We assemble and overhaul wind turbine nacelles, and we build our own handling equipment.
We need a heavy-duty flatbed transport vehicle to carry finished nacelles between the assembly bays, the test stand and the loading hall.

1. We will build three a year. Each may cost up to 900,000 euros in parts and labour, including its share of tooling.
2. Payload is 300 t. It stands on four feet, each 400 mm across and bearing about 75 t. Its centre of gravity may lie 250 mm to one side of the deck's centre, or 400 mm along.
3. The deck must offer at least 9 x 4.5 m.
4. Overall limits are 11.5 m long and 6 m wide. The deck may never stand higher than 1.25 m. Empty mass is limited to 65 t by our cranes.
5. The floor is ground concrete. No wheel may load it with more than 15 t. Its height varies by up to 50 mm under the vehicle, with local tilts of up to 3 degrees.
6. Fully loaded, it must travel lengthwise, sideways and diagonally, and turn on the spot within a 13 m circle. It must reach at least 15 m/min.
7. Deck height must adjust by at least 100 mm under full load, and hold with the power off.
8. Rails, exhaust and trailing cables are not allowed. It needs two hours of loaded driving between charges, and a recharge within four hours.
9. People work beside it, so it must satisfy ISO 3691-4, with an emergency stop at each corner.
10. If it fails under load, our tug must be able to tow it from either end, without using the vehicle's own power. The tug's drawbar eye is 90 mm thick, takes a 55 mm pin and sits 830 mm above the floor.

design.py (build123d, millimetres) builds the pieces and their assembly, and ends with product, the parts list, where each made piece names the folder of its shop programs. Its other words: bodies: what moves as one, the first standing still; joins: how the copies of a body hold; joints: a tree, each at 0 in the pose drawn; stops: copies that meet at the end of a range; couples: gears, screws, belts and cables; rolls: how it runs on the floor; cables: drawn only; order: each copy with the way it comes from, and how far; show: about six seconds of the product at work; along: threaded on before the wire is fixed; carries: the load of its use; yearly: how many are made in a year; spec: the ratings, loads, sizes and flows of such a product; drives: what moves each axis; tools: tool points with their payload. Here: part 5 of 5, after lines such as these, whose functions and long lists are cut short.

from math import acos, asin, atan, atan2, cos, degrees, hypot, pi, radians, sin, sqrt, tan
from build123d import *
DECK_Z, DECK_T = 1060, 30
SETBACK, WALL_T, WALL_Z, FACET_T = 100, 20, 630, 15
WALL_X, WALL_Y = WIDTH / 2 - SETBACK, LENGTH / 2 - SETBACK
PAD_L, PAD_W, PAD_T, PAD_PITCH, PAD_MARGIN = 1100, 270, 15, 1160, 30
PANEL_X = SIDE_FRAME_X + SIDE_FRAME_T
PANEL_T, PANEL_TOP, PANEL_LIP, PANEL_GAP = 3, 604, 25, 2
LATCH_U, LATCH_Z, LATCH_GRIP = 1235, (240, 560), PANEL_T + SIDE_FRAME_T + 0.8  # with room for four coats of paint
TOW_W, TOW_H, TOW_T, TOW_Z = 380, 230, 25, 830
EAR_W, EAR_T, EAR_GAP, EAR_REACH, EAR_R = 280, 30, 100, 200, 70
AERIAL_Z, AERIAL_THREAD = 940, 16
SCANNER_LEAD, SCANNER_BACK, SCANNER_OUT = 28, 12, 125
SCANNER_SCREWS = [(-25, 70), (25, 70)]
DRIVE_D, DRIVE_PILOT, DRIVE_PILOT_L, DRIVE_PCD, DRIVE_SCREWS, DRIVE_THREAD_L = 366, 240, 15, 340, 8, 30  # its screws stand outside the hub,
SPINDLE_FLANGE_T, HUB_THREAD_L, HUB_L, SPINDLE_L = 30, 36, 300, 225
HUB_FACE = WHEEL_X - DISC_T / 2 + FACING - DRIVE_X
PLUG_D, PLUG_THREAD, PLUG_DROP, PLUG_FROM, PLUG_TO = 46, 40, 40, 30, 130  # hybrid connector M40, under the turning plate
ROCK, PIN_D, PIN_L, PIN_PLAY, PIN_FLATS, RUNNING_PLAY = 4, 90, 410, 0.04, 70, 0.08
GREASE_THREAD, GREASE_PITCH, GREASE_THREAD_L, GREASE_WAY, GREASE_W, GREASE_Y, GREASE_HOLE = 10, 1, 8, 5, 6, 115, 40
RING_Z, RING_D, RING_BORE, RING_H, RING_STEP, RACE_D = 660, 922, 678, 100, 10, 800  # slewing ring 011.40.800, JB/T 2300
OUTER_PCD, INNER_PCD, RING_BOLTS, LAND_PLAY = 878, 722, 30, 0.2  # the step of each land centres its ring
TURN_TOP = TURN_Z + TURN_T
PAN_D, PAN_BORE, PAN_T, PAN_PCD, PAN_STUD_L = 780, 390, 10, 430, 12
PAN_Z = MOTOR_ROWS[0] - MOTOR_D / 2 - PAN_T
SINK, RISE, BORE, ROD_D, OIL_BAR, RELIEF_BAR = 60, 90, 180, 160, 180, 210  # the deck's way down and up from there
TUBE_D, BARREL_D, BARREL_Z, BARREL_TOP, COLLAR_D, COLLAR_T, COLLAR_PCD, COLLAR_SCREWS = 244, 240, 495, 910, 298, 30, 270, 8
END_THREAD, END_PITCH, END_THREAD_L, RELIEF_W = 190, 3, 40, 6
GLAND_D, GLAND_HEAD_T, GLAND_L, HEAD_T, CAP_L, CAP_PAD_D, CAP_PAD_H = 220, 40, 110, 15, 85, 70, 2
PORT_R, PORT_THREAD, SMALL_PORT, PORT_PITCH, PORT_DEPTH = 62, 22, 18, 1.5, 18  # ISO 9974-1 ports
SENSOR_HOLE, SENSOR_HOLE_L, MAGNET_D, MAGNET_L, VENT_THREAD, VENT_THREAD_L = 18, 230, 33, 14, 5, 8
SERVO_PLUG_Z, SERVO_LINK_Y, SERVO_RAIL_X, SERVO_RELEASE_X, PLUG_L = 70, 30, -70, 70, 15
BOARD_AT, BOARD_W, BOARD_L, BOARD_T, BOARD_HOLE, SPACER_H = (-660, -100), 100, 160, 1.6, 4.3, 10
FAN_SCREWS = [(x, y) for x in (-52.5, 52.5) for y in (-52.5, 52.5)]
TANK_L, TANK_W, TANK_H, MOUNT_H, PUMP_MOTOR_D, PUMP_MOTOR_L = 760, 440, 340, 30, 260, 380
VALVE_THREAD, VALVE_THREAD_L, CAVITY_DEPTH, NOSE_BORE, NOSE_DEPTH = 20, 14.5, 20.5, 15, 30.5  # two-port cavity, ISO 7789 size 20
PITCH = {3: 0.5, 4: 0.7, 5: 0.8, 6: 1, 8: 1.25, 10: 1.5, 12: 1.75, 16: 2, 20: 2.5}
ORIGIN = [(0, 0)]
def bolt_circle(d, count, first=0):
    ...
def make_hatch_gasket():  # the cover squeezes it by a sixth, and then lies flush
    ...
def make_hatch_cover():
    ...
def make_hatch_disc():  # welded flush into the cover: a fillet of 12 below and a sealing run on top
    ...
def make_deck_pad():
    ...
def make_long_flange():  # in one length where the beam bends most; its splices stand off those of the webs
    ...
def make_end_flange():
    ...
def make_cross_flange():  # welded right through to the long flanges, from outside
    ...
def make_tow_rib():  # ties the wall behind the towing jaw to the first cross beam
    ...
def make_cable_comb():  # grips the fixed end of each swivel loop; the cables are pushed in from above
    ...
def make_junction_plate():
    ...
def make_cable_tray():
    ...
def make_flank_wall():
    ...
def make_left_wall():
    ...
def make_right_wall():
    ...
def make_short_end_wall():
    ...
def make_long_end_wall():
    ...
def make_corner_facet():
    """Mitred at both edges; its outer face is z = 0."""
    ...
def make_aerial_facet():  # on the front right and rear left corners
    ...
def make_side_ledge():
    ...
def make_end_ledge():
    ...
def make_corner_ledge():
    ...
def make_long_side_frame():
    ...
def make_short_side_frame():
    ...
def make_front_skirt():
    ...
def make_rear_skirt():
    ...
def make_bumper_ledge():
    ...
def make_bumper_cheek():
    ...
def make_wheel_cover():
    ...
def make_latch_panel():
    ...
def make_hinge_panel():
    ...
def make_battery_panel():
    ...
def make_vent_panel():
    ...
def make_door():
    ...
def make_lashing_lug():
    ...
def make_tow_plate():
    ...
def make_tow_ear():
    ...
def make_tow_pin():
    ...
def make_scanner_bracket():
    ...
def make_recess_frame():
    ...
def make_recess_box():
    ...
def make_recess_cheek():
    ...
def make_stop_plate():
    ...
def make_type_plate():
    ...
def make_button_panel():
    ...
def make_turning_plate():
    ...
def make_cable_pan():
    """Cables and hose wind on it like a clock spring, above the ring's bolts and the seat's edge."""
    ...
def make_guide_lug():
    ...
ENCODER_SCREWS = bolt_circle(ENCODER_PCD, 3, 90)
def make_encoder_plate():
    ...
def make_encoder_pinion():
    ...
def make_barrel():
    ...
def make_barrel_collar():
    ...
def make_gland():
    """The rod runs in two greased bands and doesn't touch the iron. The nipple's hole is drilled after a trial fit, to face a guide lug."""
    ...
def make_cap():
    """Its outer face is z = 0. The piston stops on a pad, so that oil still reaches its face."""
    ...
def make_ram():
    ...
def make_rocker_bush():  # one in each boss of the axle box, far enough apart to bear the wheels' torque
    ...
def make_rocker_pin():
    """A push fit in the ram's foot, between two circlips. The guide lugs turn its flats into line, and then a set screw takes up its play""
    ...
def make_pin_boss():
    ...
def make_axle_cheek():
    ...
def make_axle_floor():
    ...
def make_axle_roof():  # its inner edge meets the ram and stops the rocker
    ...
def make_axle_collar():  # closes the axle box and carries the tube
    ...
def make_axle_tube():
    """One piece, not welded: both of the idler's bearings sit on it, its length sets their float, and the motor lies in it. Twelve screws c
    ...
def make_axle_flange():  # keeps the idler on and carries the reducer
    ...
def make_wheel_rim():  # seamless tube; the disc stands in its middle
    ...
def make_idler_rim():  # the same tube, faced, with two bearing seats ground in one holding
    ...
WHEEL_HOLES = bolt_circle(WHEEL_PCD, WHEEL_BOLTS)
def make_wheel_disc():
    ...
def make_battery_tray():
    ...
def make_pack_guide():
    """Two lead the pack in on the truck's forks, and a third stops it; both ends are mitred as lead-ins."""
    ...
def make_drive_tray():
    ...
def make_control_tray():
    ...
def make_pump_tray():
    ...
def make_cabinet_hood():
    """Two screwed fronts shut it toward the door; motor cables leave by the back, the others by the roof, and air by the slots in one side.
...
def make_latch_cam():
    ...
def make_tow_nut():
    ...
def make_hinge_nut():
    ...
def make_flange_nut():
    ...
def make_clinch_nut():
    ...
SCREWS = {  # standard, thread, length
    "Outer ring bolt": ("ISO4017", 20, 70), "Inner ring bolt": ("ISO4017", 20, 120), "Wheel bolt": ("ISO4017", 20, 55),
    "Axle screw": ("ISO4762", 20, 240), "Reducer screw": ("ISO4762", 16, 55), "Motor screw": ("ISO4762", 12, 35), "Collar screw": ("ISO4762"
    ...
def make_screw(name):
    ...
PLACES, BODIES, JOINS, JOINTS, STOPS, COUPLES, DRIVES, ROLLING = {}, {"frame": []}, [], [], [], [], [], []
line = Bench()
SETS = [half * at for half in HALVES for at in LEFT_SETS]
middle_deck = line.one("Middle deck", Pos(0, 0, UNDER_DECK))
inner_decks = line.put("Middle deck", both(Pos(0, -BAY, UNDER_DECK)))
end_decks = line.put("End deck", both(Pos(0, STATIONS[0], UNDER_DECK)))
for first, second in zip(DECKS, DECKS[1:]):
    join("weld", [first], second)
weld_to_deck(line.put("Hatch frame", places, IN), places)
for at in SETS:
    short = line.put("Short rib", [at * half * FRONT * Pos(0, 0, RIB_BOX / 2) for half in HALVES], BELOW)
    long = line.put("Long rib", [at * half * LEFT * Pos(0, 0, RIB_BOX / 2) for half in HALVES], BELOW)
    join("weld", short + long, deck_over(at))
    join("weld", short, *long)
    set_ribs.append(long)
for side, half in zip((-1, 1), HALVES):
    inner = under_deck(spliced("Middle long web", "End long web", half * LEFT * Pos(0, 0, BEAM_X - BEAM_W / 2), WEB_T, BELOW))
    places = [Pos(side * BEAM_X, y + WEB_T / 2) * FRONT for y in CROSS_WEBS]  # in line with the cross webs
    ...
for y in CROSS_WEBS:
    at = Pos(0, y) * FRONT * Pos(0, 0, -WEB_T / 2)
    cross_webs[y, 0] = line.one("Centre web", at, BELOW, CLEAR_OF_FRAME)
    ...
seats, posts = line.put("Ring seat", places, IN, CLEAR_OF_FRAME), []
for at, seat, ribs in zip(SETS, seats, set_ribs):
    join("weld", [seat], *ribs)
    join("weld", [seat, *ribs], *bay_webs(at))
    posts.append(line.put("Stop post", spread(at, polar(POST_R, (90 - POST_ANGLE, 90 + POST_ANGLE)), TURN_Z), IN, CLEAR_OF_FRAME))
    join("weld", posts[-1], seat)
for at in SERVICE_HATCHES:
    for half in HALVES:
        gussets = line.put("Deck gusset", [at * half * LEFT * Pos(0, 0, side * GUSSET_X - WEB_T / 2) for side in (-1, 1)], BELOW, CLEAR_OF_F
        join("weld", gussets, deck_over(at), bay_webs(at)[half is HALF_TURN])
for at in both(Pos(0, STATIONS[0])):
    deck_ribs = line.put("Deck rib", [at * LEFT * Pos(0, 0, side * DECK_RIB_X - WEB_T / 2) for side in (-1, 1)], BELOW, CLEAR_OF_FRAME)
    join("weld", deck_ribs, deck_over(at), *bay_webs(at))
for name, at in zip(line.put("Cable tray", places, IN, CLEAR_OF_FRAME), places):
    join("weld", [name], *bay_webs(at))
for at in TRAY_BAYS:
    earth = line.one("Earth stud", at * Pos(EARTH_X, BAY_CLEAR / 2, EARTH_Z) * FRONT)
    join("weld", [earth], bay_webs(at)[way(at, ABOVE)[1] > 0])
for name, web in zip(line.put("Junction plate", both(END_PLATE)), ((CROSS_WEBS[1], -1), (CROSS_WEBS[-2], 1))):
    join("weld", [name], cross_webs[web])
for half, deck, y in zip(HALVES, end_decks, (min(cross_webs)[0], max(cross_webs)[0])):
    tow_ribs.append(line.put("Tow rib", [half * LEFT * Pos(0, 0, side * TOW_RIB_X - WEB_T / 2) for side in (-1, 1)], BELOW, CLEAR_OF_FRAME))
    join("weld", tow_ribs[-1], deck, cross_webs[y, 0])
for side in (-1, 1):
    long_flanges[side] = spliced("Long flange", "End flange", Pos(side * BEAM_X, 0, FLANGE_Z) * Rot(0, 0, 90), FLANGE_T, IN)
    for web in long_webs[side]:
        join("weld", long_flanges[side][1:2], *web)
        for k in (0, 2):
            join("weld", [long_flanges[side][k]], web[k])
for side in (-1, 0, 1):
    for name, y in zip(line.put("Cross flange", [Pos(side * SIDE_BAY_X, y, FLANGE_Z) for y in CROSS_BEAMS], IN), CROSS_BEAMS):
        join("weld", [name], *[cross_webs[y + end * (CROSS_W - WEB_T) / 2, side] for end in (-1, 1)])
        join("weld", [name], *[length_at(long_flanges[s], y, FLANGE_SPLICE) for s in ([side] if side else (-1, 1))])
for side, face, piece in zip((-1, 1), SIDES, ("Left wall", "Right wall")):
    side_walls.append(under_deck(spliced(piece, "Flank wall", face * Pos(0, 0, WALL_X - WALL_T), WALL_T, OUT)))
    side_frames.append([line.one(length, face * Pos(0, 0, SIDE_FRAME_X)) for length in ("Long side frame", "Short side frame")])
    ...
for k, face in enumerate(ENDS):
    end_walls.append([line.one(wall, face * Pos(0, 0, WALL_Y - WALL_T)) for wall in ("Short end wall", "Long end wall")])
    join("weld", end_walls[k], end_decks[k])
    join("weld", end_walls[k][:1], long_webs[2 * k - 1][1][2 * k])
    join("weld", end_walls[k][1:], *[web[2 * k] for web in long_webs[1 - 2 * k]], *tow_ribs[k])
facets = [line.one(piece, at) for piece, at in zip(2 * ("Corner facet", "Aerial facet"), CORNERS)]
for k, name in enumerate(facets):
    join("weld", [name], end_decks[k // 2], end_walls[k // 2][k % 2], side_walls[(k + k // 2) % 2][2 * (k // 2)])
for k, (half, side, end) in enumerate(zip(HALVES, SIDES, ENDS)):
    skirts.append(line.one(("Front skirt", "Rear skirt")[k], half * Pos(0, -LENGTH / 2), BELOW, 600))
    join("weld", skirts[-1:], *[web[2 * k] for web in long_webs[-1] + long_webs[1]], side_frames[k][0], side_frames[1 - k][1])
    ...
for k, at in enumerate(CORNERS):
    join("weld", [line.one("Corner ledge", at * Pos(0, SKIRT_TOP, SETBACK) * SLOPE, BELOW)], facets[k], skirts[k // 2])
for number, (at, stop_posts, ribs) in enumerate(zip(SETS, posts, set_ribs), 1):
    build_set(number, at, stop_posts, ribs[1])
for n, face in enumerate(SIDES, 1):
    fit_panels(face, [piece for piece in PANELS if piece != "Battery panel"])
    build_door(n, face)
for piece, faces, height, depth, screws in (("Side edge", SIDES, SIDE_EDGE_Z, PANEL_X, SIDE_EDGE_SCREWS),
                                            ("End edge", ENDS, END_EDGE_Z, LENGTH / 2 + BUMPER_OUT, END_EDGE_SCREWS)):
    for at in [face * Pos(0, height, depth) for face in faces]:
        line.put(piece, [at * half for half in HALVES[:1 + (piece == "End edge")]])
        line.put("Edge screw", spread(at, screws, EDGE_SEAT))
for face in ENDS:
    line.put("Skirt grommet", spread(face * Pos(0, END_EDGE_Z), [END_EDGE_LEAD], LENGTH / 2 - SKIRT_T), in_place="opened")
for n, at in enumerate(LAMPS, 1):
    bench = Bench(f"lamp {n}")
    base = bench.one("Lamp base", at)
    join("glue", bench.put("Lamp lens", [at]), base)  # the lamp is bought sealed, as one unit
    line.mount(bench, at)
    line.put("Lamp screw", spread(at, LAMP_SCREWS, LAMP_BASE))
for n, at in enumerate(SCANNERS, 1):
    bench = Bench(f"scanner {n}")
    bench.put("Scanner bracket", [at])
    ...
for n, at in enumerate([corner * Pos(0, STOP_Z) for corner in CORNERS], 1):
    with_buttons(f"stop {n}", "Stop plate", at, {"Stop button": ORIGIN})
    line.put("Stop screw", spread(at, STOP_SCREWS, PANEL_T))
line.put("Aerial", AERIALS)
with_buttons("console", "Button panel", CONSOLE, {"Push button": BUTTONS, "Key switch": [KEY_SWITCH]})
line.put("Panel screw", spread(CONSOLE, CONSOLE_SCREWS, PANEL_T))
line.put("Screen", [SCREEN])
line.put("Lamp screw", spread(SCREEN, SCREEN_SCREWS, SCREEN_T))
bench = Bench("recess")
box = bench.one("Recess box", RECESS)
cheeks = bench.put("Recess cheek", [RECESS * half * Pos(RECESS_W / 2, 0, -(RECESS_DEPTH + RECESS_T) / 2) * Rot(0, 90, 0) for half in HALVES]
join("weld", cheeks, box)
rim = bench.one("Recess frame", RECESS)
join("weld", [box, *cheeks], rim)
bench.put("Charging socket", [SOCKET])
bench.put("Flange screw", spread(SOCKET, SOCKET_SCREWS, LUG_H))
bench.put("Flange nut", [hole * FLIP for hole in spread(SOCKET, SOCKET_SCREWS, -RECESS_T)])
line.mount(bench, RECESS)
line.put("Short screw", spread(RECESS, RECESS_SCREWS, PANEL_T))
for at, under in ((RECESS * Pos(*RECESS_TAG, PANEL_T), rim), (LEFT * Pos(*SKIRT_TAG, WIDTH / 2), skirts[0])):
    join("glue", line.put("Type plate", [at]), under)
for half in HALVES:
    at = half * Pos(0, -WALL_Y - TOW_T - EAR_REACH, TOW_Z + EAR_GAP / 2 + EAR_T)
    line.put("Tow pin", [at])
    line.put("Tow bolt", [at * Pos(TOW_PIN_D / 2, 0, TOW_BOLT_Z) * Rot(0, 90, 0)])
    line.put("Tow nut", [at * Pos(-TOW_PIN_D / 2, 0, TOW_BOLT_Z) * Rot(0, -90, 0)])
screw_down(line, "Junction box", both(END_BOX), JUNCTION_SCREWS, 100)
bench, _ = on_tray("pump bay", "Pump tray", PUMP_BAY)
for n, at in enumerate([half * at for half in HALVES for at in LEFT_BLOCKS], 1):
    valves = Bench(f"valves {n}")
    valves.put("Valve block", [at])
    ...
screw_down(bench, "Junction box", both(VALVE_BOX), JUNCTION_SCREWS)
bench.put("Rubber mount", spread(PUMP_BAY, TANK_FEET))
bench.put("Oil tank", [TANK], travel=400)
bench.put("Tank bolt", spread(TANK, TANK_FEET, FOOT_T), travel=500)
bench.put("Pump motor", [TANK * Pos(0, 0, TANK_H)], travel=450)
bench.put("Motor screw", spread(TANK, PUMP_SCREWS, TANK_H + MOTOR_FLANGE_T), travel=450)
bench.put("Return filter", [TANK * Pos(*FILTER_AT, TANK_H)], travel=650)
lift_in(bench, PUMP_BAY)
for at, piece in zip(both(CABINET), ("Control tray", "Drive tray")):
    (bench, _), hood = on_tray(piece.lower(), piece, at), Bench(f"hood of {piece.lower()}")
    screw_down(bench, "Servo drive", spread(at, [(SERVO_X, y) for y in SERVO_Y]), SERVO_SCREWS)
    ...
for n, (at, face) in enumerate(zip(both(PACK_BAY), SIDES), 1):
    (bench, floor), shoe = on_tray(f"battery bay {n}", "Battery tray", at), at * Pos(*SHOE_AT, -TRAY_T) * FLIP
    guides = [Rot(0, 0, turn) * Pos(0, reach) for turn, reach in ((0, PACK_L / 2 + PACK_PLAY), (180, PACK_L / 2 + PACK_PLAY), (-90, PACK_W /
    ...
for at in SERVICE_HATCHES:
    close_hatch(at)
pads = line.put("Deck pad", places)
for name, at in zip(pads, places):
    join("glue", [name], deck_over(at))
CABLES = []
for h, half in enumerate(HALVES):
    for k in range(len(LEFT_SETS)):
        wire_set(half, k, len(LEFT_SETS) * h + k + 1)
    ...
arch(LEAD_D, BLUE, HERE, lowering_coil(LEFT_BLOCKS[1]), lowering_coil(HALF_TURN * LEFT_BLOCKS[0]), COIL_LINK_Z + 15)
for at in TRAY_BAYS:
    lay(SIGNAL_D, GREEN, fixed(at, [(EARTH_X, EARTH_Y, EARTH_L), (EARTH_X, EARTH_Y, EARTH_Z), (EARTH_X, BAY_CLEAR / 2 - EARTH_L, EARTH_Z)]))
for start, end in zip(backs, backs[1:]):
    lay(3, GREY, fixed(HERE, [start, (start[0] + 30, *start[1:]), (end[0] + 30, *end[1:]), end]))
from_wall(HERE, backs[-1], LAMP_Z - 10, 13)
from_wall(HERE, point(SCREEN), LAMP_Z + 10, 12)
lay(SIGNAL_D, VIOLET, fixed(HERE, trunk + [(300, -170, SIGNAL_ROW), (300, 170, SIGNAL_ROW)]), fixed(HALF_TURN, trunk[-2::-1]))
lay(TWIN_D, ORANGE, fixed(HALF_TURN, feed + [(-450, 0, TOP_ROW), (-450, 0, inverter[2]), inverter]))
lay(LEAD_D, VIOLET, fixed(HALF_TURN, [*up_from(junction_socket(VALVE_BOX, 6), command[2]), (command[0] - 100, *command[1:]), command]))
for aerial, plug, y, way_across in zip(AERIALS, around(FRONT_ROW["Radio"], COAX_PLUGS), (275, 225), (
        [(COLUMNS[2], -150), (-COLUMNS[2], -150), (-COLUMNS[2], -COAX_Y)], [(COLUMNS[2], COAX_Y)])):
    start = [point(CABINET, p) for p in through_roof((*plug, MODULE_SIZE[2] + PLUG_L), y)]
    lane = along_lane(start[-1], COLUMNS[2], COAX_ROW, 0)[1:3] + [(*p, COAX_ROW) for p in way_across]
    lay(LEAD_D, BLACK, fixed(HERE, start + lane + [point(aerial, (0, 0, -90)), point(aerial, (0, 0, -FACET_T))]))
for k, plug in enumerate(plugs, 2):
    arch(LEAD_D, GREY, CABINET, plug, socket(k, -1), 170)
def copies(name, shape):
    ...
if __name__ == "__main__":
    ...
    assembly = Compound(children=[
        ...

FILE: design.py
        *copies("Cable tray", make_cable_tray()),  # Cable tray
        *copies("Junction plate", make_junction_plate()),  # Junction plate
        *copies("Earth stud", make_earth_stud()),  # Earth stud
        *copies("Tow rib", make_tow_rib()),  # Tow rib
        *copies("Long flange", make_long_flange()),  # Long flange
        *copies("End flange", make_end_flange()),  # End flange
        *copies("Cross flange", make_cross_flange()),  # Cross flange
        *copies("Flank wall", make_flank_wall()),  # Flank wall
        *copies("Left wall", make_left_wall()),  # Left wall
        *copies("Long side frame", make_long_side_frame()),  # Long side frame
        *copies("Short side frame", make_short_side_frame()),  # Short side frame
        *copies("Right wall", make_right_wall()),  # Right wall
        *copies("Short end wall", make_short_end_wall()),  # Short end wall
        *copies("Long end wall", make_long_end_wall()),  # Long end wall
        *copies("Corner facet", make_corner_facet()),  # Corner facet
        *copies("Aerial facet", make_aerial_facet()),  # Aerial facet
        *copies("Front skirt", make_front_skirt()),  # Front skirt
        *copies("Side ledge", make_side_ledge()),  # Side ledge
        *copies("End ledge", make_end_ledge()),  # End ledge
        *copies("Bumper ledge", make_bumper_ledge()),  # Bumper ledge
        *copies("Bumper cheek", make_bumper_cheek()),  # Bumper cheek
        *copies("Lashing lug", make_lashing_lug()),  # Lashing lug
        *copies("Tow plate", make_tow_plate()),  # Tow plate
        *copies("Tow ear", make_tow_ear()),  # Tow ear
        *copies("Rear skirt", make_rear_skirt()),  # Rear skirt
        *copies("Corner ledge", make_corner_ledge()),  # Corner ledge
        *copies("Ram", make_ram()),  # Ram
        *copies("Guide band", make_guide_band()),  # Guide band
        *copies("Sensor magnet", make_sensor_magnet()),  # Sensor magnet
        *copies("Piston seal", make_piston_seal()),  # Piston seal
        *copies("Barrel", make_barrel()),  # Barrel
        *copies("Barrel collar", make_barrel_collar()),  # Barrel collar
        *copies("Breather", make_breather()),  # Breather
        *copies("Gland", make_gland()),  # Gland
        *copies("Wiper", make_wiper()),  # Wiper
        *copies("Rod band", make_rod_band()),  # Rod band
        *copies("Cap", make_cap()),  # Cap
        *copies("Backup ring", make_backup_ring()),  # Backup ring
        *copies("Cap seal", make_cap_seal()),  # Cap seal
        *copies("Burst valve", make_burst_valve()),  # Burst valve
        *copies("Stroke sensor", make_stroke_sensor()),  # Stroke sensor
        *copies("Rocker bush", make_rocker_bush()),  # Rocker bush
        *copies("Grease nipple", make_grease_nipple()),  # Grease nipple
        *copies("Axle floor", make_axle_floor()),  # Axle floor
        *copies("Axle cheek", make_axle_cheek()),  # Axle cheek
        *copies("Pin boss", make_pin_boss()),  # Pin boss
        *copies("Axle roof", make_axle_roof()),  # Axle roof
        *copies("Axle collar", make_axle_collar()),  # Axle collar
        *copies("Axle tube", make_axle_tube()),  # Axle tube
        *copies("Axle flange", make_axle_flange()),  # Axle flange
        *copies("Axle screw", make_screw("Axle screw")),  # Axle screw
        *copies("Cheek grommet", make_cheek_grommet()),  # Cheek grommet
        *copies("Reducer spindle", make_reducer_spindle()),  # Reducer spindle
        *copies("Reducer hub", make_reducer_hub()),  # Reducer hub
        *copies("Sun shaft", make_sun_shaft()),  # Sun shaft
        *copies("Hub seal", make_hub_seal()),  # Hub seal
        *copies("Bearing cone", make_bearing_cone()),  # Bearing cone
        *copies("Bearing cup", make_bearing_cup()),  # Bearing cup
        *copies("Motor stator", make_motor_stator()),  # Motor stator
        *copies("Motor rotor", make_motor_rotor()),  # Motor rotor
        *copies("Motor brake", make_motor_brake()),  # Motor brake
        *copies("Motor encoder", make_motor_encoder()),  # Motor encoder
        *copies("Motor screw", make_screw("Motor screw")),  # Motor screw
        *copies("Reducer screw", make_screw("Reducer screw")),  # Reducer screw
        *copies("Idler rim", make_idler_rim()),  # Idler rim
        *copies("Idler outer ring", make_idler_outer_ring()),  # Idler outer ring
        *copies("Idler inner ring", make_idler_inner_ring()),  # Idler inner ring
        *copies("Wheel rim", make_wheel_rim()),  # Wheel rim
        *copies("Wheel disc", make_wheel_disc()),  # Wheel disc
        *copies("Tread", make_tread()),  # Tread
        *copies("Wheel bolt", make_screw("Wheel bolt")),  # Wheel bolt
        *copies("Turning plate", make_turning_plate()),  # Turning plate
        *copies("Guide lug", make_guide_lug()),  # Guide lug
        *copies("Motor socket", make_motor_socket()),  # Motor socket
        *copies("Motor plug", make_motor_plug()),  # Motor plug
        *copies("Holding gear", make_holding_gear()),  # Holding gear
        *copies("Holding pinion", make_holding_pinion()),  # Holding pinion
        *copies("Sensor grommet", make_sensor_grommet()),  # Sensor grommet
        *copies("Outer ring", make_outer_ring()),  # Outer ring
        *copies("Inner ring", make_inner_ring()),  # Inner ring
        *copies("Inner ring bolt", make_screw("Inner ring bolt")),  # Inner ring bolt
        *copies("Encoder plate", make_encoder_plate()),  # Encoder plate
        *copies("Angle encoder", make_angle_encoder()),  # Angle encoder
        *copies("Encoder shaft", make_encoder_shaft()),  # Encoder shaft
        *copies("Encoder screw", make_screw("Encoder screw")),  # Encoder screw
        *copies("Encoder plate screw", make_screw("Encoder plate screw")),  # Encoder plate screw
        *copies("Encoder pinion", make_encoder_pinion()),  # Encoder pinion
        *copies("Pinion screw", make_screw("Pinion screw")),  # Pinion screw
        *copies("Rocker pin", make_rocker_pin()),  # Rocker pin
        *copies("Pin circlip", make_pin_circlip()),  # Pin circlip
        *copies("Pin screw", make_screw("Pin screw")),  # Pin screw
        *copies("Collar screw", make_screw("Collar screw")),  # Collar screw
        *copies("Pan spacer", make_pan_spacer()),  # Pan spacer
        *copies("Cable pan", make_cable_pan()),  # Cable pan
        *copies("Pan screw", make_screw("Pan screw")),  # Pan screw
        *copies("Cable comb", make_cable_comb()),  # Cable comb
        *copies("Outer ring bolt", make_screw("Outer ring bolt")),  # Outer ring bolt
        *copies("Hatch gasket", make_hatch_gasket()),  # Hatch gasket
        *copies("Hatch cover", make_hatch_cover()),  # Hatch cover
        *copies("Hatch disc", make_hatch_disc()),  # Hatch disc
        *copies("Hatch screw", make_screw("Hatch screw")),  # Hatch screw
        *copies("Hatch plug", make_screw("Hatch plug")),  # Hatch plug
        *copies("Wheel cover", make_wheel_cover()),  # Wheel cover
        *copies("Latch panel", make_latch_panel()),  # Latch panel
        *copies("Hinge panel", make_hinge_panel()),  # Hinge panel
        *copies("Vent panel", make_vent_panel()),  # Vent panel
        *copies("Panel screw", make_screw("Panel screw")),  # Panel screw
        *copies("Door", make_door()),  # Door
        *copies("Fixed leaf", make_fixed_leaf()),  # Fixed leaf
        *copies("Door leaf", make_door_leaf()),  # Door leaf
        *copies("Hinge screw", make_screw("Hinge screw")),  # Hinge screw
        *copies("Hinge nut", make_hinge_nut()),  # Hinge nut
        *copies("Latch housing", make_latch_housing()),  # Latch housing
        *copies("Latch knob", make_latch_knob()),  # Latch knob
        *copies("Panel nut", make_panel_nut()),  # Panel nut
        *copies("Latch cam", make_latch_cam()),  # Latch cam
        *copies("Short screw", make_screw("Short screw")),  # Short screw
        *copies("Side edge", make_side_edge()),  # Side edge
        *copies("Edge screw", make_screw("Edge screw")),  # Edge screw
        *copies("End edge", make_end_edge()),  # End edge
        *copies("Skirt grommet", make_skirt_grommet()),  # Skirt grommet
        *copies("Lamp base", make_lamp_base()),  # Lamp base
        *copies("Lamp lens", make_lamp_lens()),  # Lamp lens
        *copies("Lamp screw", make_screw("Lamp screw")),  # Lamp screw
        *copies("Scanner bracket", make_scanner_bracket()),  # Scanner bracket
        *copies("Scanner grommet", make_scanner_grommet()),  # Scanner grommet
        *copies("Scanner", make_scanner()),  # Scanner
        *copies("Stop plate", make_stop_plate()),  # Stop plate
        *copies("Stop button", make_stop_button()),  # Stop button
        *copies("Stop screw", make_screw("Stop screw")),  # Stop screw
        *copies("Aerial", make_aerial()),  # Aerial
        *copies("Button panel", make_button_panel()),  # Button panel
        *copies("Push button", make_push_button()),  # Push button
        *copies("Key switch", make_key_switch()),  # Key switch
        *copies("Screen", make_screen()),  # Screen
        *copies("Recess box", make_recess_box()),  # Recess box
        *copies("Recess cheek", make_recess_cheek()),  # Recess cheek
        *copies("Recess frame", make_recess_frame()),  # Recess frame
        *copies("Charging socket", make_charging_socket()),  # Charging socket
        *copies("Flange screw", make_screw("Flange screw")),  # Flange screw
        *copies("Flange nut", make_flange_nut()),  # Flange nut
        *copies("Type plate", make_type_plate()),  # Type plate
        *copies("Tow pin", make_tow_pin()),  # Tow pin
        *copies("Tow bolt", make_screw("Tow bolt")),  # Tow bolt
        *copies("Tow nut", make_tow_nut()),  # Tow nut
        *copies("Junction box", make_junction_box()),  # Junction box
        *copies("Equipment screw", make_screw("Equipment screw")),  # Equipment screw
        *copies("Pump tray", make_pump_tray()),  # Pump tray
        *copies("Valve block", make_valve_block()),  # Valve block
        *copies("Hose elbow", make_hose_elbow()),  # Hose elbow
        *copies("Accumulator", make_accumulator()),  # Accumulator
        *copies("Solenoid valve", make_solenoid_valve()),  # Solenoid valve
        *copies("Relief valve", make_relief_valve()),  # Relief valve
        *copies("Valve seal", make_valve_seal()),  # Valve seal
        *copies("Pressure sensor", make_pressure_sensor()),  # Pressure sensor
        *copies("Block screw", make_screw("Block screw")),  # Block screw
        *copies("Rubber mount", make_rubber_mount()),  # Rubber mount
        *copies("Oil tank", make_oil_tank()),  # Oil tank
        *copies("Tank bolt", make_screw("Tank bolt")),  # Tank bolt
        *copies("Pump motor", make_pump_motor()),  # Pump motor
        *copies("Return filter", make_return_filter()),  # Return filter
        *copies("Tray bolt", make_screw("Tray bolt")),  # Tray bolt
        *copies("Control tray", make_control_tray()),  # Control tray
        *copies("Servo drive", make_servo_drive()),  # Servo drive
        *copies("Bus block", make_bus_block()),  # Bus block
        *copies("Isolator", make_isolator()),  # Isolator
        *copies("Main fuse", make_main_fuse()),  # Main fuse
        *copies("Contactor", make_contactor()),  # Contactor
        *copies("Control fuse", make_control_fuse()),  # Control fuse
        *copies("Converter", make_converter()),  # Converter
        *copies("Distributor", make_distributor()),  # Distributor
        *copies("Valve relay", make_valve_relay()),  # Valve relay
        *copies("Signal station", make_signal_station()),  # Signal station
        *copies("Safety controller", make_safety_controller()),  # Safety controller
        *copies("Radio", make_radio()),  # Radio
        *copies("Voice unit", make_voice_unit()),  # Voice unit
        *copies("Board spacer", make_board_spacer()),  # Board spacer
        *copies("Motion board", make_motion_board()),  # Motion board
        *copies("Board screw", make_screw("Board screw")),  # Board screw
        *copies("Cabinet hood", make_cabinet_hood()),  # Cabinet hood
        *copies("Clinch nut", make_clinch_nut()),  # Clinch nut
        *copies("Hood grommet", make_hood_grommet()),  # Hood grommet
        *copies("Fan", make_fan()),  # Fan
        *copies("Cabinet lid", make_cabinet_lid()),  # Cabinet lid
        *copies("Cabinet front", make_cabinet_front()),  # Cabinet front
        *copies("Switch front", make_switch_front()),  # Switch front
        *copies("Rescue socket", make_rescue_socket()),  # Rescue socket
        *copies("Drive tray", make_drive_tray()),  # Drive tray
        *copies("Battery tray", make_battery_tray()),  # Battery tray

        *copies("Pack guide", make_pack_guide()),  # Pack guide
        *copies("Charging shoe", make_charging_shoe()),  # Charging shoe
        *copies("Charge contactor", make_charge_contactor()),  # Charge contactor
        *copies("Shoe screw", make_screw("Shoe screw")),  # Shoe screw
        *copies("Battery pack", make_battery_pack()),  # Battery pack
        *copies("Pack bolt", make_screw("Pack bolt")),  # Pack bolt
        *copies("Battery panel", make_battery_panel()),  # Battery panel
        *copies("Deck pad", make_deck_pad()),  # Deck pad
    ])


# ======================================== Product ========================================

S355, S235 = "structural steel S355", "mild steel S235"
YELLOW, CHASSIS, DARK = "#f0b01e paint", "#34363a paint", "#1c1c1e paint"
WHEEL_DRIVE = "planetary wheel drive reducer, three stages, 236:1, 12 kN m, 160 kN radial, hub pilot 230, through holes on 340, with taper roller bearings and seal"
IDLER_BEARING = "deep groove ball bearing 61864, 320 x 400 x 38, sealed"
MOTOR = "servo motor 144 V 5 kW from 2000 to 3000 rpm, 23.9 N m rated, 47.7 peak, flange 180, with thermal protector, spring brake 24 V 20 N m and absolute encoder, on a lead with a plug"
HOLDING_GEAR = "planetary slewing gear 120:1, 4 kN m, pinion m8 z14, with spring brake 24 V 20 N m, release lever and crank square 19"
SLEWING_RING = "four-point slewing bearing 011.40.800, 922 x 678 x 100, 30 holes a ring, outer teeth m8 z118, sealed"
ANGLE_ENCODER = "multi-turn absolute encoder 58 mm, shaft 10, CANopen 24 V"
LAMP, HINGE, LATCH = "LED strip lamp 24 V 6 W, red, 460 x 50", "butt hinge 90 x 56, black", "quarter-turn latch M22 with key lock and O-ring friction"


def made(names, material, finish, **more):
    return {name: {"folder": name.lower().replace(" ", "_"), "material": material, "finish": finish, **more} for name in names.split(", ")}


def bought(what, finish, grams, material="steel", threads=None, **more):
    return {"bought": what, "finish": finish, "material": material, "grams": grams, **({"threads": threads} if threads else {}), **more}


def threads(d, z0, z1, at=ORIGIN, pitch=None, male=False):
    return [{"male": male, "d": d, "pitch": pitch or PITCH[d], "from": [x, y, z0], "to": [x, y, z1]} for x, y in at]


def port_stud(d):
    return threads(d, 0, -STUD_L, pitch=PORT_PITCH, male=True)


def plug_thread(head_t):
    return threads(END_THREAD, head_t + RELIEF_W, head_t + END_THREAD_L - 2, pitch=END_PITCH, male=True)


VALVE_STUD = threads(VALVE_THREAD, -NECK_L, -STUD_L, pitch=PORT_PITCH, male=True)
BUTTON_STUD = threads(BUTTON_THREAD, 0, -20, pitch=1.5, male=True)
LIFTS, SWIVELS, ROCKERS = ([f"{axis} {n + 1}" for n in range(len(SETS))] for axis in ("lift", "swivel", "rocker"))
TANGENTS = [round(degrees(atan(at.position.Y / at.position.X))) if abs(at.position.X) > 1 else 90 for at in SETS]

product = {
    "name": "Heavy-duty flatbed transport vehicle, 300 t",
    "yearly": 3,
    "pieces": {
        **made("Middle deck, End deck, Hatch cover, Hatch disc, Left wall, Right wall, Flank wall, Short end wall, "
               "Long end wall, Corner facet, Aerial facet, Lashing lug, Tow plate, Tow ear", S355, YELLOW),
        **made("Hatch frame, Short rib, Long rib, Tow rib, Middle long web, End long web, Diaphragm, Centre web, Outer web, "
               "Ring seat, Stop post, Deck gusset, Long flange, End flange, Cross flange", S355, CHASSIS),
        **made("Cable tray, Junction plate, Long side frame, Short side frame", S235, CHASSIS),
        **made("Front skirt, Rear skirt, Side ledge, End ledge, Corner ledge, Bumper ledge, Bumper cheek, Wheel cover, Latch panel, "
               "Hinge panel, Battery panel, Vent panel, Door, Button panel", S235, YELLOW),
        **made("Axle floor, Axle cheek, Pin boss, Axle roof, Axle collar, Axle flange, Wheel disc, Guide lug, Barrel collar", S355, DARK),
        **made("Turning plate", "structural steel S690QL", DARK),  # preheated for the welds of its guide lugs
        **made("Wheel rim, Idler rim", S355, "#77777a paint", inside=DARK),
        **made("Scanner bracket, Stop plate, Pump tray, Control tray, Drive tray, Battery tray, Pack guide", S235, DARK),
        **made("Recess box, Recess cheek, Recess frame", S235, "#96202a paint"),
        **made("Cabinet hood, Cabinet lid, Cabinet front, Switch front", S235, "light grey paint"),
        **made("Encoder plate, Type plate", S235, "zinc steel"),
        **made("Cable pan", "PP", "black plastic"),
        **made("Tow pin, Valve block", "steel C45", "zinc steel"),
        **made("Barrel", S355, DARK, threads=threads(END_THREAD, BARREL_Z, BARREL_Z + END_THREAD_L, pitch=END_PITCH)
               + threads(END_THREAD, BARREL_TOP, BARREL_TOP - END_THREAD_L, pitch=END_PITCH)),
        **made("Cap", "steel C45", "blackened steel", threads=plug_thread(HEAD_T)),
        **made("Gland", "ductile iron", "blackened steel", threads=plug_thread(GLAND_HEAD_T)),
        **made("Ram", "alloy steel 42CrMo4", "chrome"),
        **made("Axle tube", S355, "steel"),
        **made("Rocker pin", "alloy steel 42CrMo4", "steel"),
        **made("Rocker bush", "phosphor bronze", "bronze"),
        **made("Encoder pinion", "acetal (POM)", "white plastic"),
        **made("Deck pad, Cable comb, Hatch gasket", "rubber NBR", "black rubber"),
        **made("Motion board", "FR4", "green plastic"),
        **made("Deck rib", S355, CHASSIS),
        # On a flat floor each tread bears 11.1 t under a centred load, and 15 t when the relief valves open: with the load's centre 500 to one side or 800 along
        "Tread": bought("cast polyurethane tread 500 x 280, 95 Shore A, 12.3 t at 4 km/h, 15 t at 1.2 km/h", "#8a6a58 plastic", 14600, "polyurethane rubber"),
        "Outer ring": bought(SLEWING_RING, "blackened steel", 118000, threads=threads(20, RING_H, RING_H - 42, bolt_circle(OUTER_PCD, RING_BOLTS))),
        "Inner ring": bought(SLEWING_RING, "blackened steel", 105000),
        "Reducer spindle": bought(WHEEL_DRIVE, "dark grey paint", 52000, threads=threads(12, -DRIVE_PILOT_L, 22 - DRIVE_PILOT_L, MOTOR_HOLES)),
        "Reducer hub": bought(WHEEL_DRIVE, "dark grey paint", 50000, threads=threads(20, HUB_FACE, HUB_FACE - HUB_THREAD_L, WHEEL_HOLES)),
        "Sun shaft": bought(WHEEL_DRIVE, "steel", 4000),
        "Bearing cone": bought(WHEEL_DRIVE, "steel", 1700),
        "Bearing cup": bought(WHEEL_DRIVE, "steel", 850),
        "Hub seal": bought(WHEEL_DRIVE, "black rubber", 400, "rubber NBR"),
        "Idler outer ring": bought(IDLER_BEARING, "steel", 4800),
        "Idler inner ring": bought(IDLER_BEARING, "steel", 6200),
        "Pin circlip": bought("circlip DIN 471, 90 x 3", "blackened steel", 45, "spring steel"),
        "Holding gear": bought(HOLDING_GEAR, "dark grey paint", 35000),
        "Holding pinion": bought(HOLDING_GEAR, "steel", 11000),
        "Motor socket": bought("angled hybrid flange socket M40, keyed, 4 x 70 A and two signal pairs, IP67, with cable gland", "nickel", 600, "zinc",
                               [{"male": True, "d": PLUG_THREAD, "pitch": 1.5, "from": [0, PLUG_FROM, -PLUG_DROP], "to": [0, PLUG_FROM + PLUG_L, -PLUG_DROP]}]),
        "Motor plug": bought("hybrid cable plug M40 with coupling nut, keyed, 4 x 70 A and two signal pairs, IP67", "nickel", 450, "zinc", threads(PLUG_THREAD, 0, PLUG_L, pitch=1.5)),
        "Pan spacer": bought("hexagon spacer M8 x 135, male and female", "zinc steel", 160,
                             threads=threads(8, 0, -PAN_STUD_L, male=True) + threads(8, PAN_Z - TURN_TOP, PAN_Z - TURN_TOP - 16)),
        "Motor stator": bought(MOTOR, "#c8321e paint", 22000),
        "Motor rotor": bought(MOTOR, "steel", 9500),
        "Motor brake": bought(MOTOR, "black paint", 3000),
        "Motor encoder": bought(MOTOR, "black plastic", 300, "aluminium"),
        "Angle encoder": bought(ANGLE_ENCODER, "aluminium", 350, "aluminium", threads(4, 0, -8, ENCODER_SCREWS)),
        "Encoder shaft": bought(ANGLE_ENCODER, "stainless steel", 60),
        "Guide band": bought("split piston guide band 180 x 175 x 25, 100 MPa", "brown plastic", 45, "phenolic laminate"),
        "Rod band": bought("split rod guide band 160 x 165 x 25, 100 MPa", "brown plastic", 40, "phenolic laminate"),
        "Piston seal": bought("piston seal 180 x 165 x 11, 400 bar", "blue plastic", 55, "rubber NBR"),
        "Wiper": bought("rod wiper seal 160 x 175 x 9.5", "black rubber", 45, "rubber NBR"),
        "Cap seal": {"bought": "ORING 170x5.3", "material": "rubber NBR"},
        "Backup ring": bought("uncut back-up ring 171.5 x 180 x 1.7, polyurethane 95 Shore A, 400 bar", "blue plastic", 5, "polyurethane rubber"),
        "Stroke sensor": bought("magnetostrictive stroke sensor 170 mm, M18x1.5, 350 bar, CANopen 24 V", "stainless steel", 700, threads=port_stud(SMALL_PORT)),
        "Sensor magnet": bought("position magnet 33 x 13.5 for the stroke sensor, with its spacer", "black plastic", 20, "PA6"),
        "Breather": bought("sintered breather M5", "brass", 3, "brass", threads(VENT_THREAD, 0, -VENT_THREAD, male=True)),
        "Grease nipple": bought("grease nipple DIN 71412 A M10x1", "zinc steel", 7, threads=threads(GREASE_THREAD, 0, -5.5, pitch=GREASE_PITCH, male=True)),
        "Burst valve": bought("hose-burst valve in a swivel elbow M22x1.5, 350 bar", "zinc steel", 250, threads=port_stud(PORT_THREAD)),
        "Hose elbow": bought("adjustable hose elbow M18x1.5, ISO 9974", "zinc steel", 130, threads=port_stud(SMALL_PORT)),
        "Solenoid valve": bought("proportional seated cartridge valve 2/2, normally shut, with manual override, cavity ISO 7789 M20x1.5, "
                                 "coil 24 V 20 W with a diode-decoupled twin plug", "black paint", 550, threads=VALVE_STUD),
        "Relief valve": bought("seated relief cartridge valve, set to 225 bar, cavity ISO 7789 M20x1.5", "zinc steel", 180, threads=VALVE_STUD),
        "Valve seal": {"bought": "ORING 17.3x2.2", "material": "rubber NBR"},
        "Pressure sensor": bought("pressure sensor 250 bar, M18x1.5, 24 V", "stainless steel", 150, threads=port_stud(SMALL_PORT)),
        "Accumulator": bought("diaphragm accumulator 1.4 l, 250 bar, M18x1.5, with burst disc and drain screw", "blue paint", 5500, threads=port_stud(SMALL_PORT)),
        "Oil tank": bought("oil tank 100 l with 80 l of oil, lid with pressure and return manifolds", "blue paint", 135000,
                           threads=threads(12, TANK_H, TANK_H - 22, PUMP_SCREWS) + threads(70, TANK_H, TANK_H - 10, [FILTER_AT], 2)),
        "Pump motor": bought("motor pump unit 144 V 11 kW with inverter, gear pump 30 l/min, relief valve 210 bar", "dark grey paint", 80000),
        "Return filter": bought("tank-top return filter 10 micron, M70x2", "aluminium", 2000, "aluminium", threads(70, 0, -12, pitch=2, male=True)),
        "Rubber mount": bought("rubber mount 50 x 30, M10 stud and nut", "black rubber", 140, "rubber NR", threads(10, 0, -10, male=True) + threads(10, MOUNT_H, MOUNT_H - 14)),
        "Battery pack": bought("lithium iron phosphate battery 144 V 450 Ah with management, fuse, insulation monitor, thermistors and fork pockets", "#3f8f4a paint", 620000),
        "Charging shoe": bought("charging contact plate, two poles and a pilot strip, 200 A", "light grey plastic", 6000, "PA6"),
        "Charging socket": bought("touch-safe DC charging inlet IP2X, 320 A: two poles, earth, two pilot contacts, a CAN pair and a plug lock 24 V", "dark grey plastic", 900, "PA6"),
        "Charge contactor": bought("two-pole DC contactor 200 A with mirror contact and IP2X terminal covers, coil 24 V", "black plastic", 1200, "PA6"),
        "Servo drive": bought("servo drive 144 V 40 A, 80 A peak, CANopen, safe torque off, 24 V loop-through plugs 16 A, brake output with a looped 24 V release input that works when the drive is dead", "aluminium", 4200, "aluminium"),
        "Bus block": bought("covered DC distribution block 400 A with nine fused outlets, one foot slotted", "dark grey plastic", 14000, "PA6"),
        "Isolator": bought("two-pole battery isolator 400 A 250 V DC with IP2X terminal covers", "red plastic", 2200, "PA6"),
        "Main fuse": bought("fuse 400 A 250 V DC in a covered holder", "light grey plastic", 900, "PA6"),
        "Control fuse": bought("fuse 10 A 250 V DC in a covered holder", "light grey plastic", 300, "PA6"),
        "Earth stud": bought("weld stud M8 with ring terminal and nut", "steel", 20),
        "Contactor": bought("DC contactor 400 A with precharge and IP2X terminal covers, coil 24 V", "black plastic", 1200, "PA6"),
        "Converter": bought("DC/DC converter 144 V to 24 V 750 W", "aluminium", 1800, "aluminium"),
        "Distributor": bought("covered distribution block 24 V 40 A with four fused outlets, screw terminals", "grey plastic", 900, "PA6"),
        "Valve relay": bought("safety relay 24 V 8 A, two force-guided contacts in series", "yellow plastic", 400, "PC"),
        "Rescue socket": bought("panel socket 22 mm, two poles, 24 V 20 A", "black plastic", 50, "PA6", BUTTON_STUD),
        "Aerial": bought("stub aerial 2.4 GHz, stud M16x1.5", "black plastic", 120, "PC", threads(AERIAL_THREAD, 0, -FACET_T, pitch=1.5, male=True)),
        "Signal station": bought("CAN and safety I/O station 24 V, 7/8 inch supply 12 A, 30 M12 sockets with electronic fuses, one foot slotted", "grey plastic", 3200, "PA6"),
        "Junction box": bought("CAN and safety I/O box 24 V, 12 M12 sockets, one of them an L-coded supply 16 A, IP67", "grey plastic", 700, "PA6"),
        "Safety controller": bought("safety controller 24 V, two channels", "yellow plastic", 700, "PC"),
        "Radio": bought("radio remote receiver and 2.4 GHz client 24 V, two aerial sockets", "dark grey plastic", 800, "PC"),
        "Voice unit": bought("voice warning unit 24 V 15 W", "black plastic", 700, "ABS"),
        "Fan": bought("fan 120 x 38, 24 V 7 W", "black plastic", 300, "PBT-GF30", threads(4, 0, 12, FAN_SCREWS)),
        "Board spacer": bought("hexagon spacer M4 x 10, male and female", "brass", 4, "brass", threads(4, 0, -8, male=True) + threads(4, SPACER_H, 2)),
        "Lamp base": bought(LAMP, "chrome", 200, "ABS"),
        "Lamp lens": bought(LAMP, "#8c1424 plastic", 100, "PC"),
        "Stop button": bought("latching emergency stop button 22 mm, two normally closed contacts, 24 V", "red plastic", 80, "PA6", BUTTON_STUD),
        "Push button": bought("push button 22 mm, 24 V", "black plastic", 50, "PA6", BUTTON_STUD),
        "Key switch": bought("key switch 22 mm, 24 V 16 A", "black plastic", 70, "PA6", BUTTON_STUD),
        "Panel nut": bought("panel nut M22x1.5", "zinc steel", 10, threads=threads(BUTTON_THREAD, 0, NUT_T, pitch=1.5)),
        "Screen": bought("touch screen 10 inch, surface mounted, 24 V", "#d8d4c4 plastic", 900, "PC"),
        "Scanner": bought("safety laser scanner 270 degrees, 24 V", "black plastic", 700, "PC",
                          [{"male": False, "d": 5, "pitch": PITCH[5], "from": [x, 0, z], "to": [x, 10, z]} for x, z in SCANNER_SCREWS]),
        "Scanner grommet": bought("cable grommet for a hole of 20 in sheet of 3", "black rubber", 3, "rubber EPDM"),
        "Skirt grommet": bought("cable grommet for a hole of 8 in sheet of 5", "black rubber", 1, "rubber EPDM"),
        "Hood grommet": bought("split cable grommet for a hole of 40 in sheet of 2", "black rubber", 8, "rubber EPDM"),
        "Cheek grommet": bought("split cable bush 50 x 30 that grips a cable of 22", "black rubber", 70, "rubber EPDM"),
        "Sensor grommet": bought("split cable bush 50 x 80 that grips a cable of 8", "black rubber", 190, "rubber EPDM"),
        "End edge": bought("safety contact edge 28 x 30 on its rail, 2530 long", "#38383c plastic", 1750, "rubber EPDM"),
        "Side edge": bought("safety contact edge 28 x 30 on its rail, 9000 long, with end caps", "#4a4640 plastic", 6300, "rubber EPDM"),
        "Fixed leaf": bought(HINGE, "black paint", 140, "zinc"),
        "Door leaf": bought(HINGE, "black paint", 130, "zinc"),
        "Latch housing": bought(LATCH, "black paint", 40, "zinc", threads(BUTTON_THREAD, 0, 0.2 - LATCH_GRIP, pitch=1.5, male=True)),
        "Latch knob": bought(LATCH, "black paint", 50, "zinc", threads(5, 0.2 - LATCH_GRIP - CAM_T, -4)),
        "Latch cam": bought("latch cam 28, square 8", "zinc steel", 20),
        "Tow nut": {"bought": "ISO7040 M8"},
        "Hinge nut": {"bought": "ISO7040 M5"},
        "Flange nut": {"bought": "ISO10511 M4"},
        "Clinch nut": {"bought": "CLINCH M5"},
        **{name: {"bought": f"{standard} M{d}x{length}"} for name, (standard, d, length) in SCREWS.items()},
    },
    "bodies": BODIES,
    "joins": JOINS,
    "joints": JOINTS,
    "stops": STOPS,
    "couples": COUPLES,
    "drives": DRIVES,
    "rolls": {"along": [0, -1, 0], "wheels": ROLLING},
    "tools": [{"on": middle_deck, "at": [0, 0, DECK_Z + PAD_T], "payload_kg": 300000}],
    "carries": [{"on": pads, "newtons": 2943000}],
    "cables": CABLES,
    "order": line.steps,
    "show": [
        {"light": True, "seconds": 0.2},
        {"move": {"roll": 2400}, "seconds": 1.6},
        {"move": dict.fromkeys(LIFTS, -SINK), "seconds": 0.6},
        {"move": dict.fromkeys(ROCKERS, ROCK), "seconds": 0.4},
        {"move": dict.fromkeys(ROCKERS + LIFTS, 0), "seconds": 0.7},
        {"move": dict.fromkeys(SWIVELS, 90), "seconds": 0.9},
        {"move": dict(zip(SWIVELS, TANGENTS)), "seconds": 0.8},
        {"move": dict.fromkeys(SWIVELS, 0), "seconds": 0.6},
        {"move": {"roll": 0}, "seconds": 1.6},
    ],
    "spec": {"size": [2 * (WALL_Y + TOW_T + EAR_REACH + EAR_R), 2 * (PANEL_X + PANEL_T + SCANNER_OUT), DECK_Z + PAD_T],
             "grams": 55_000_000, "volts": 144, "watts": 80000},
}
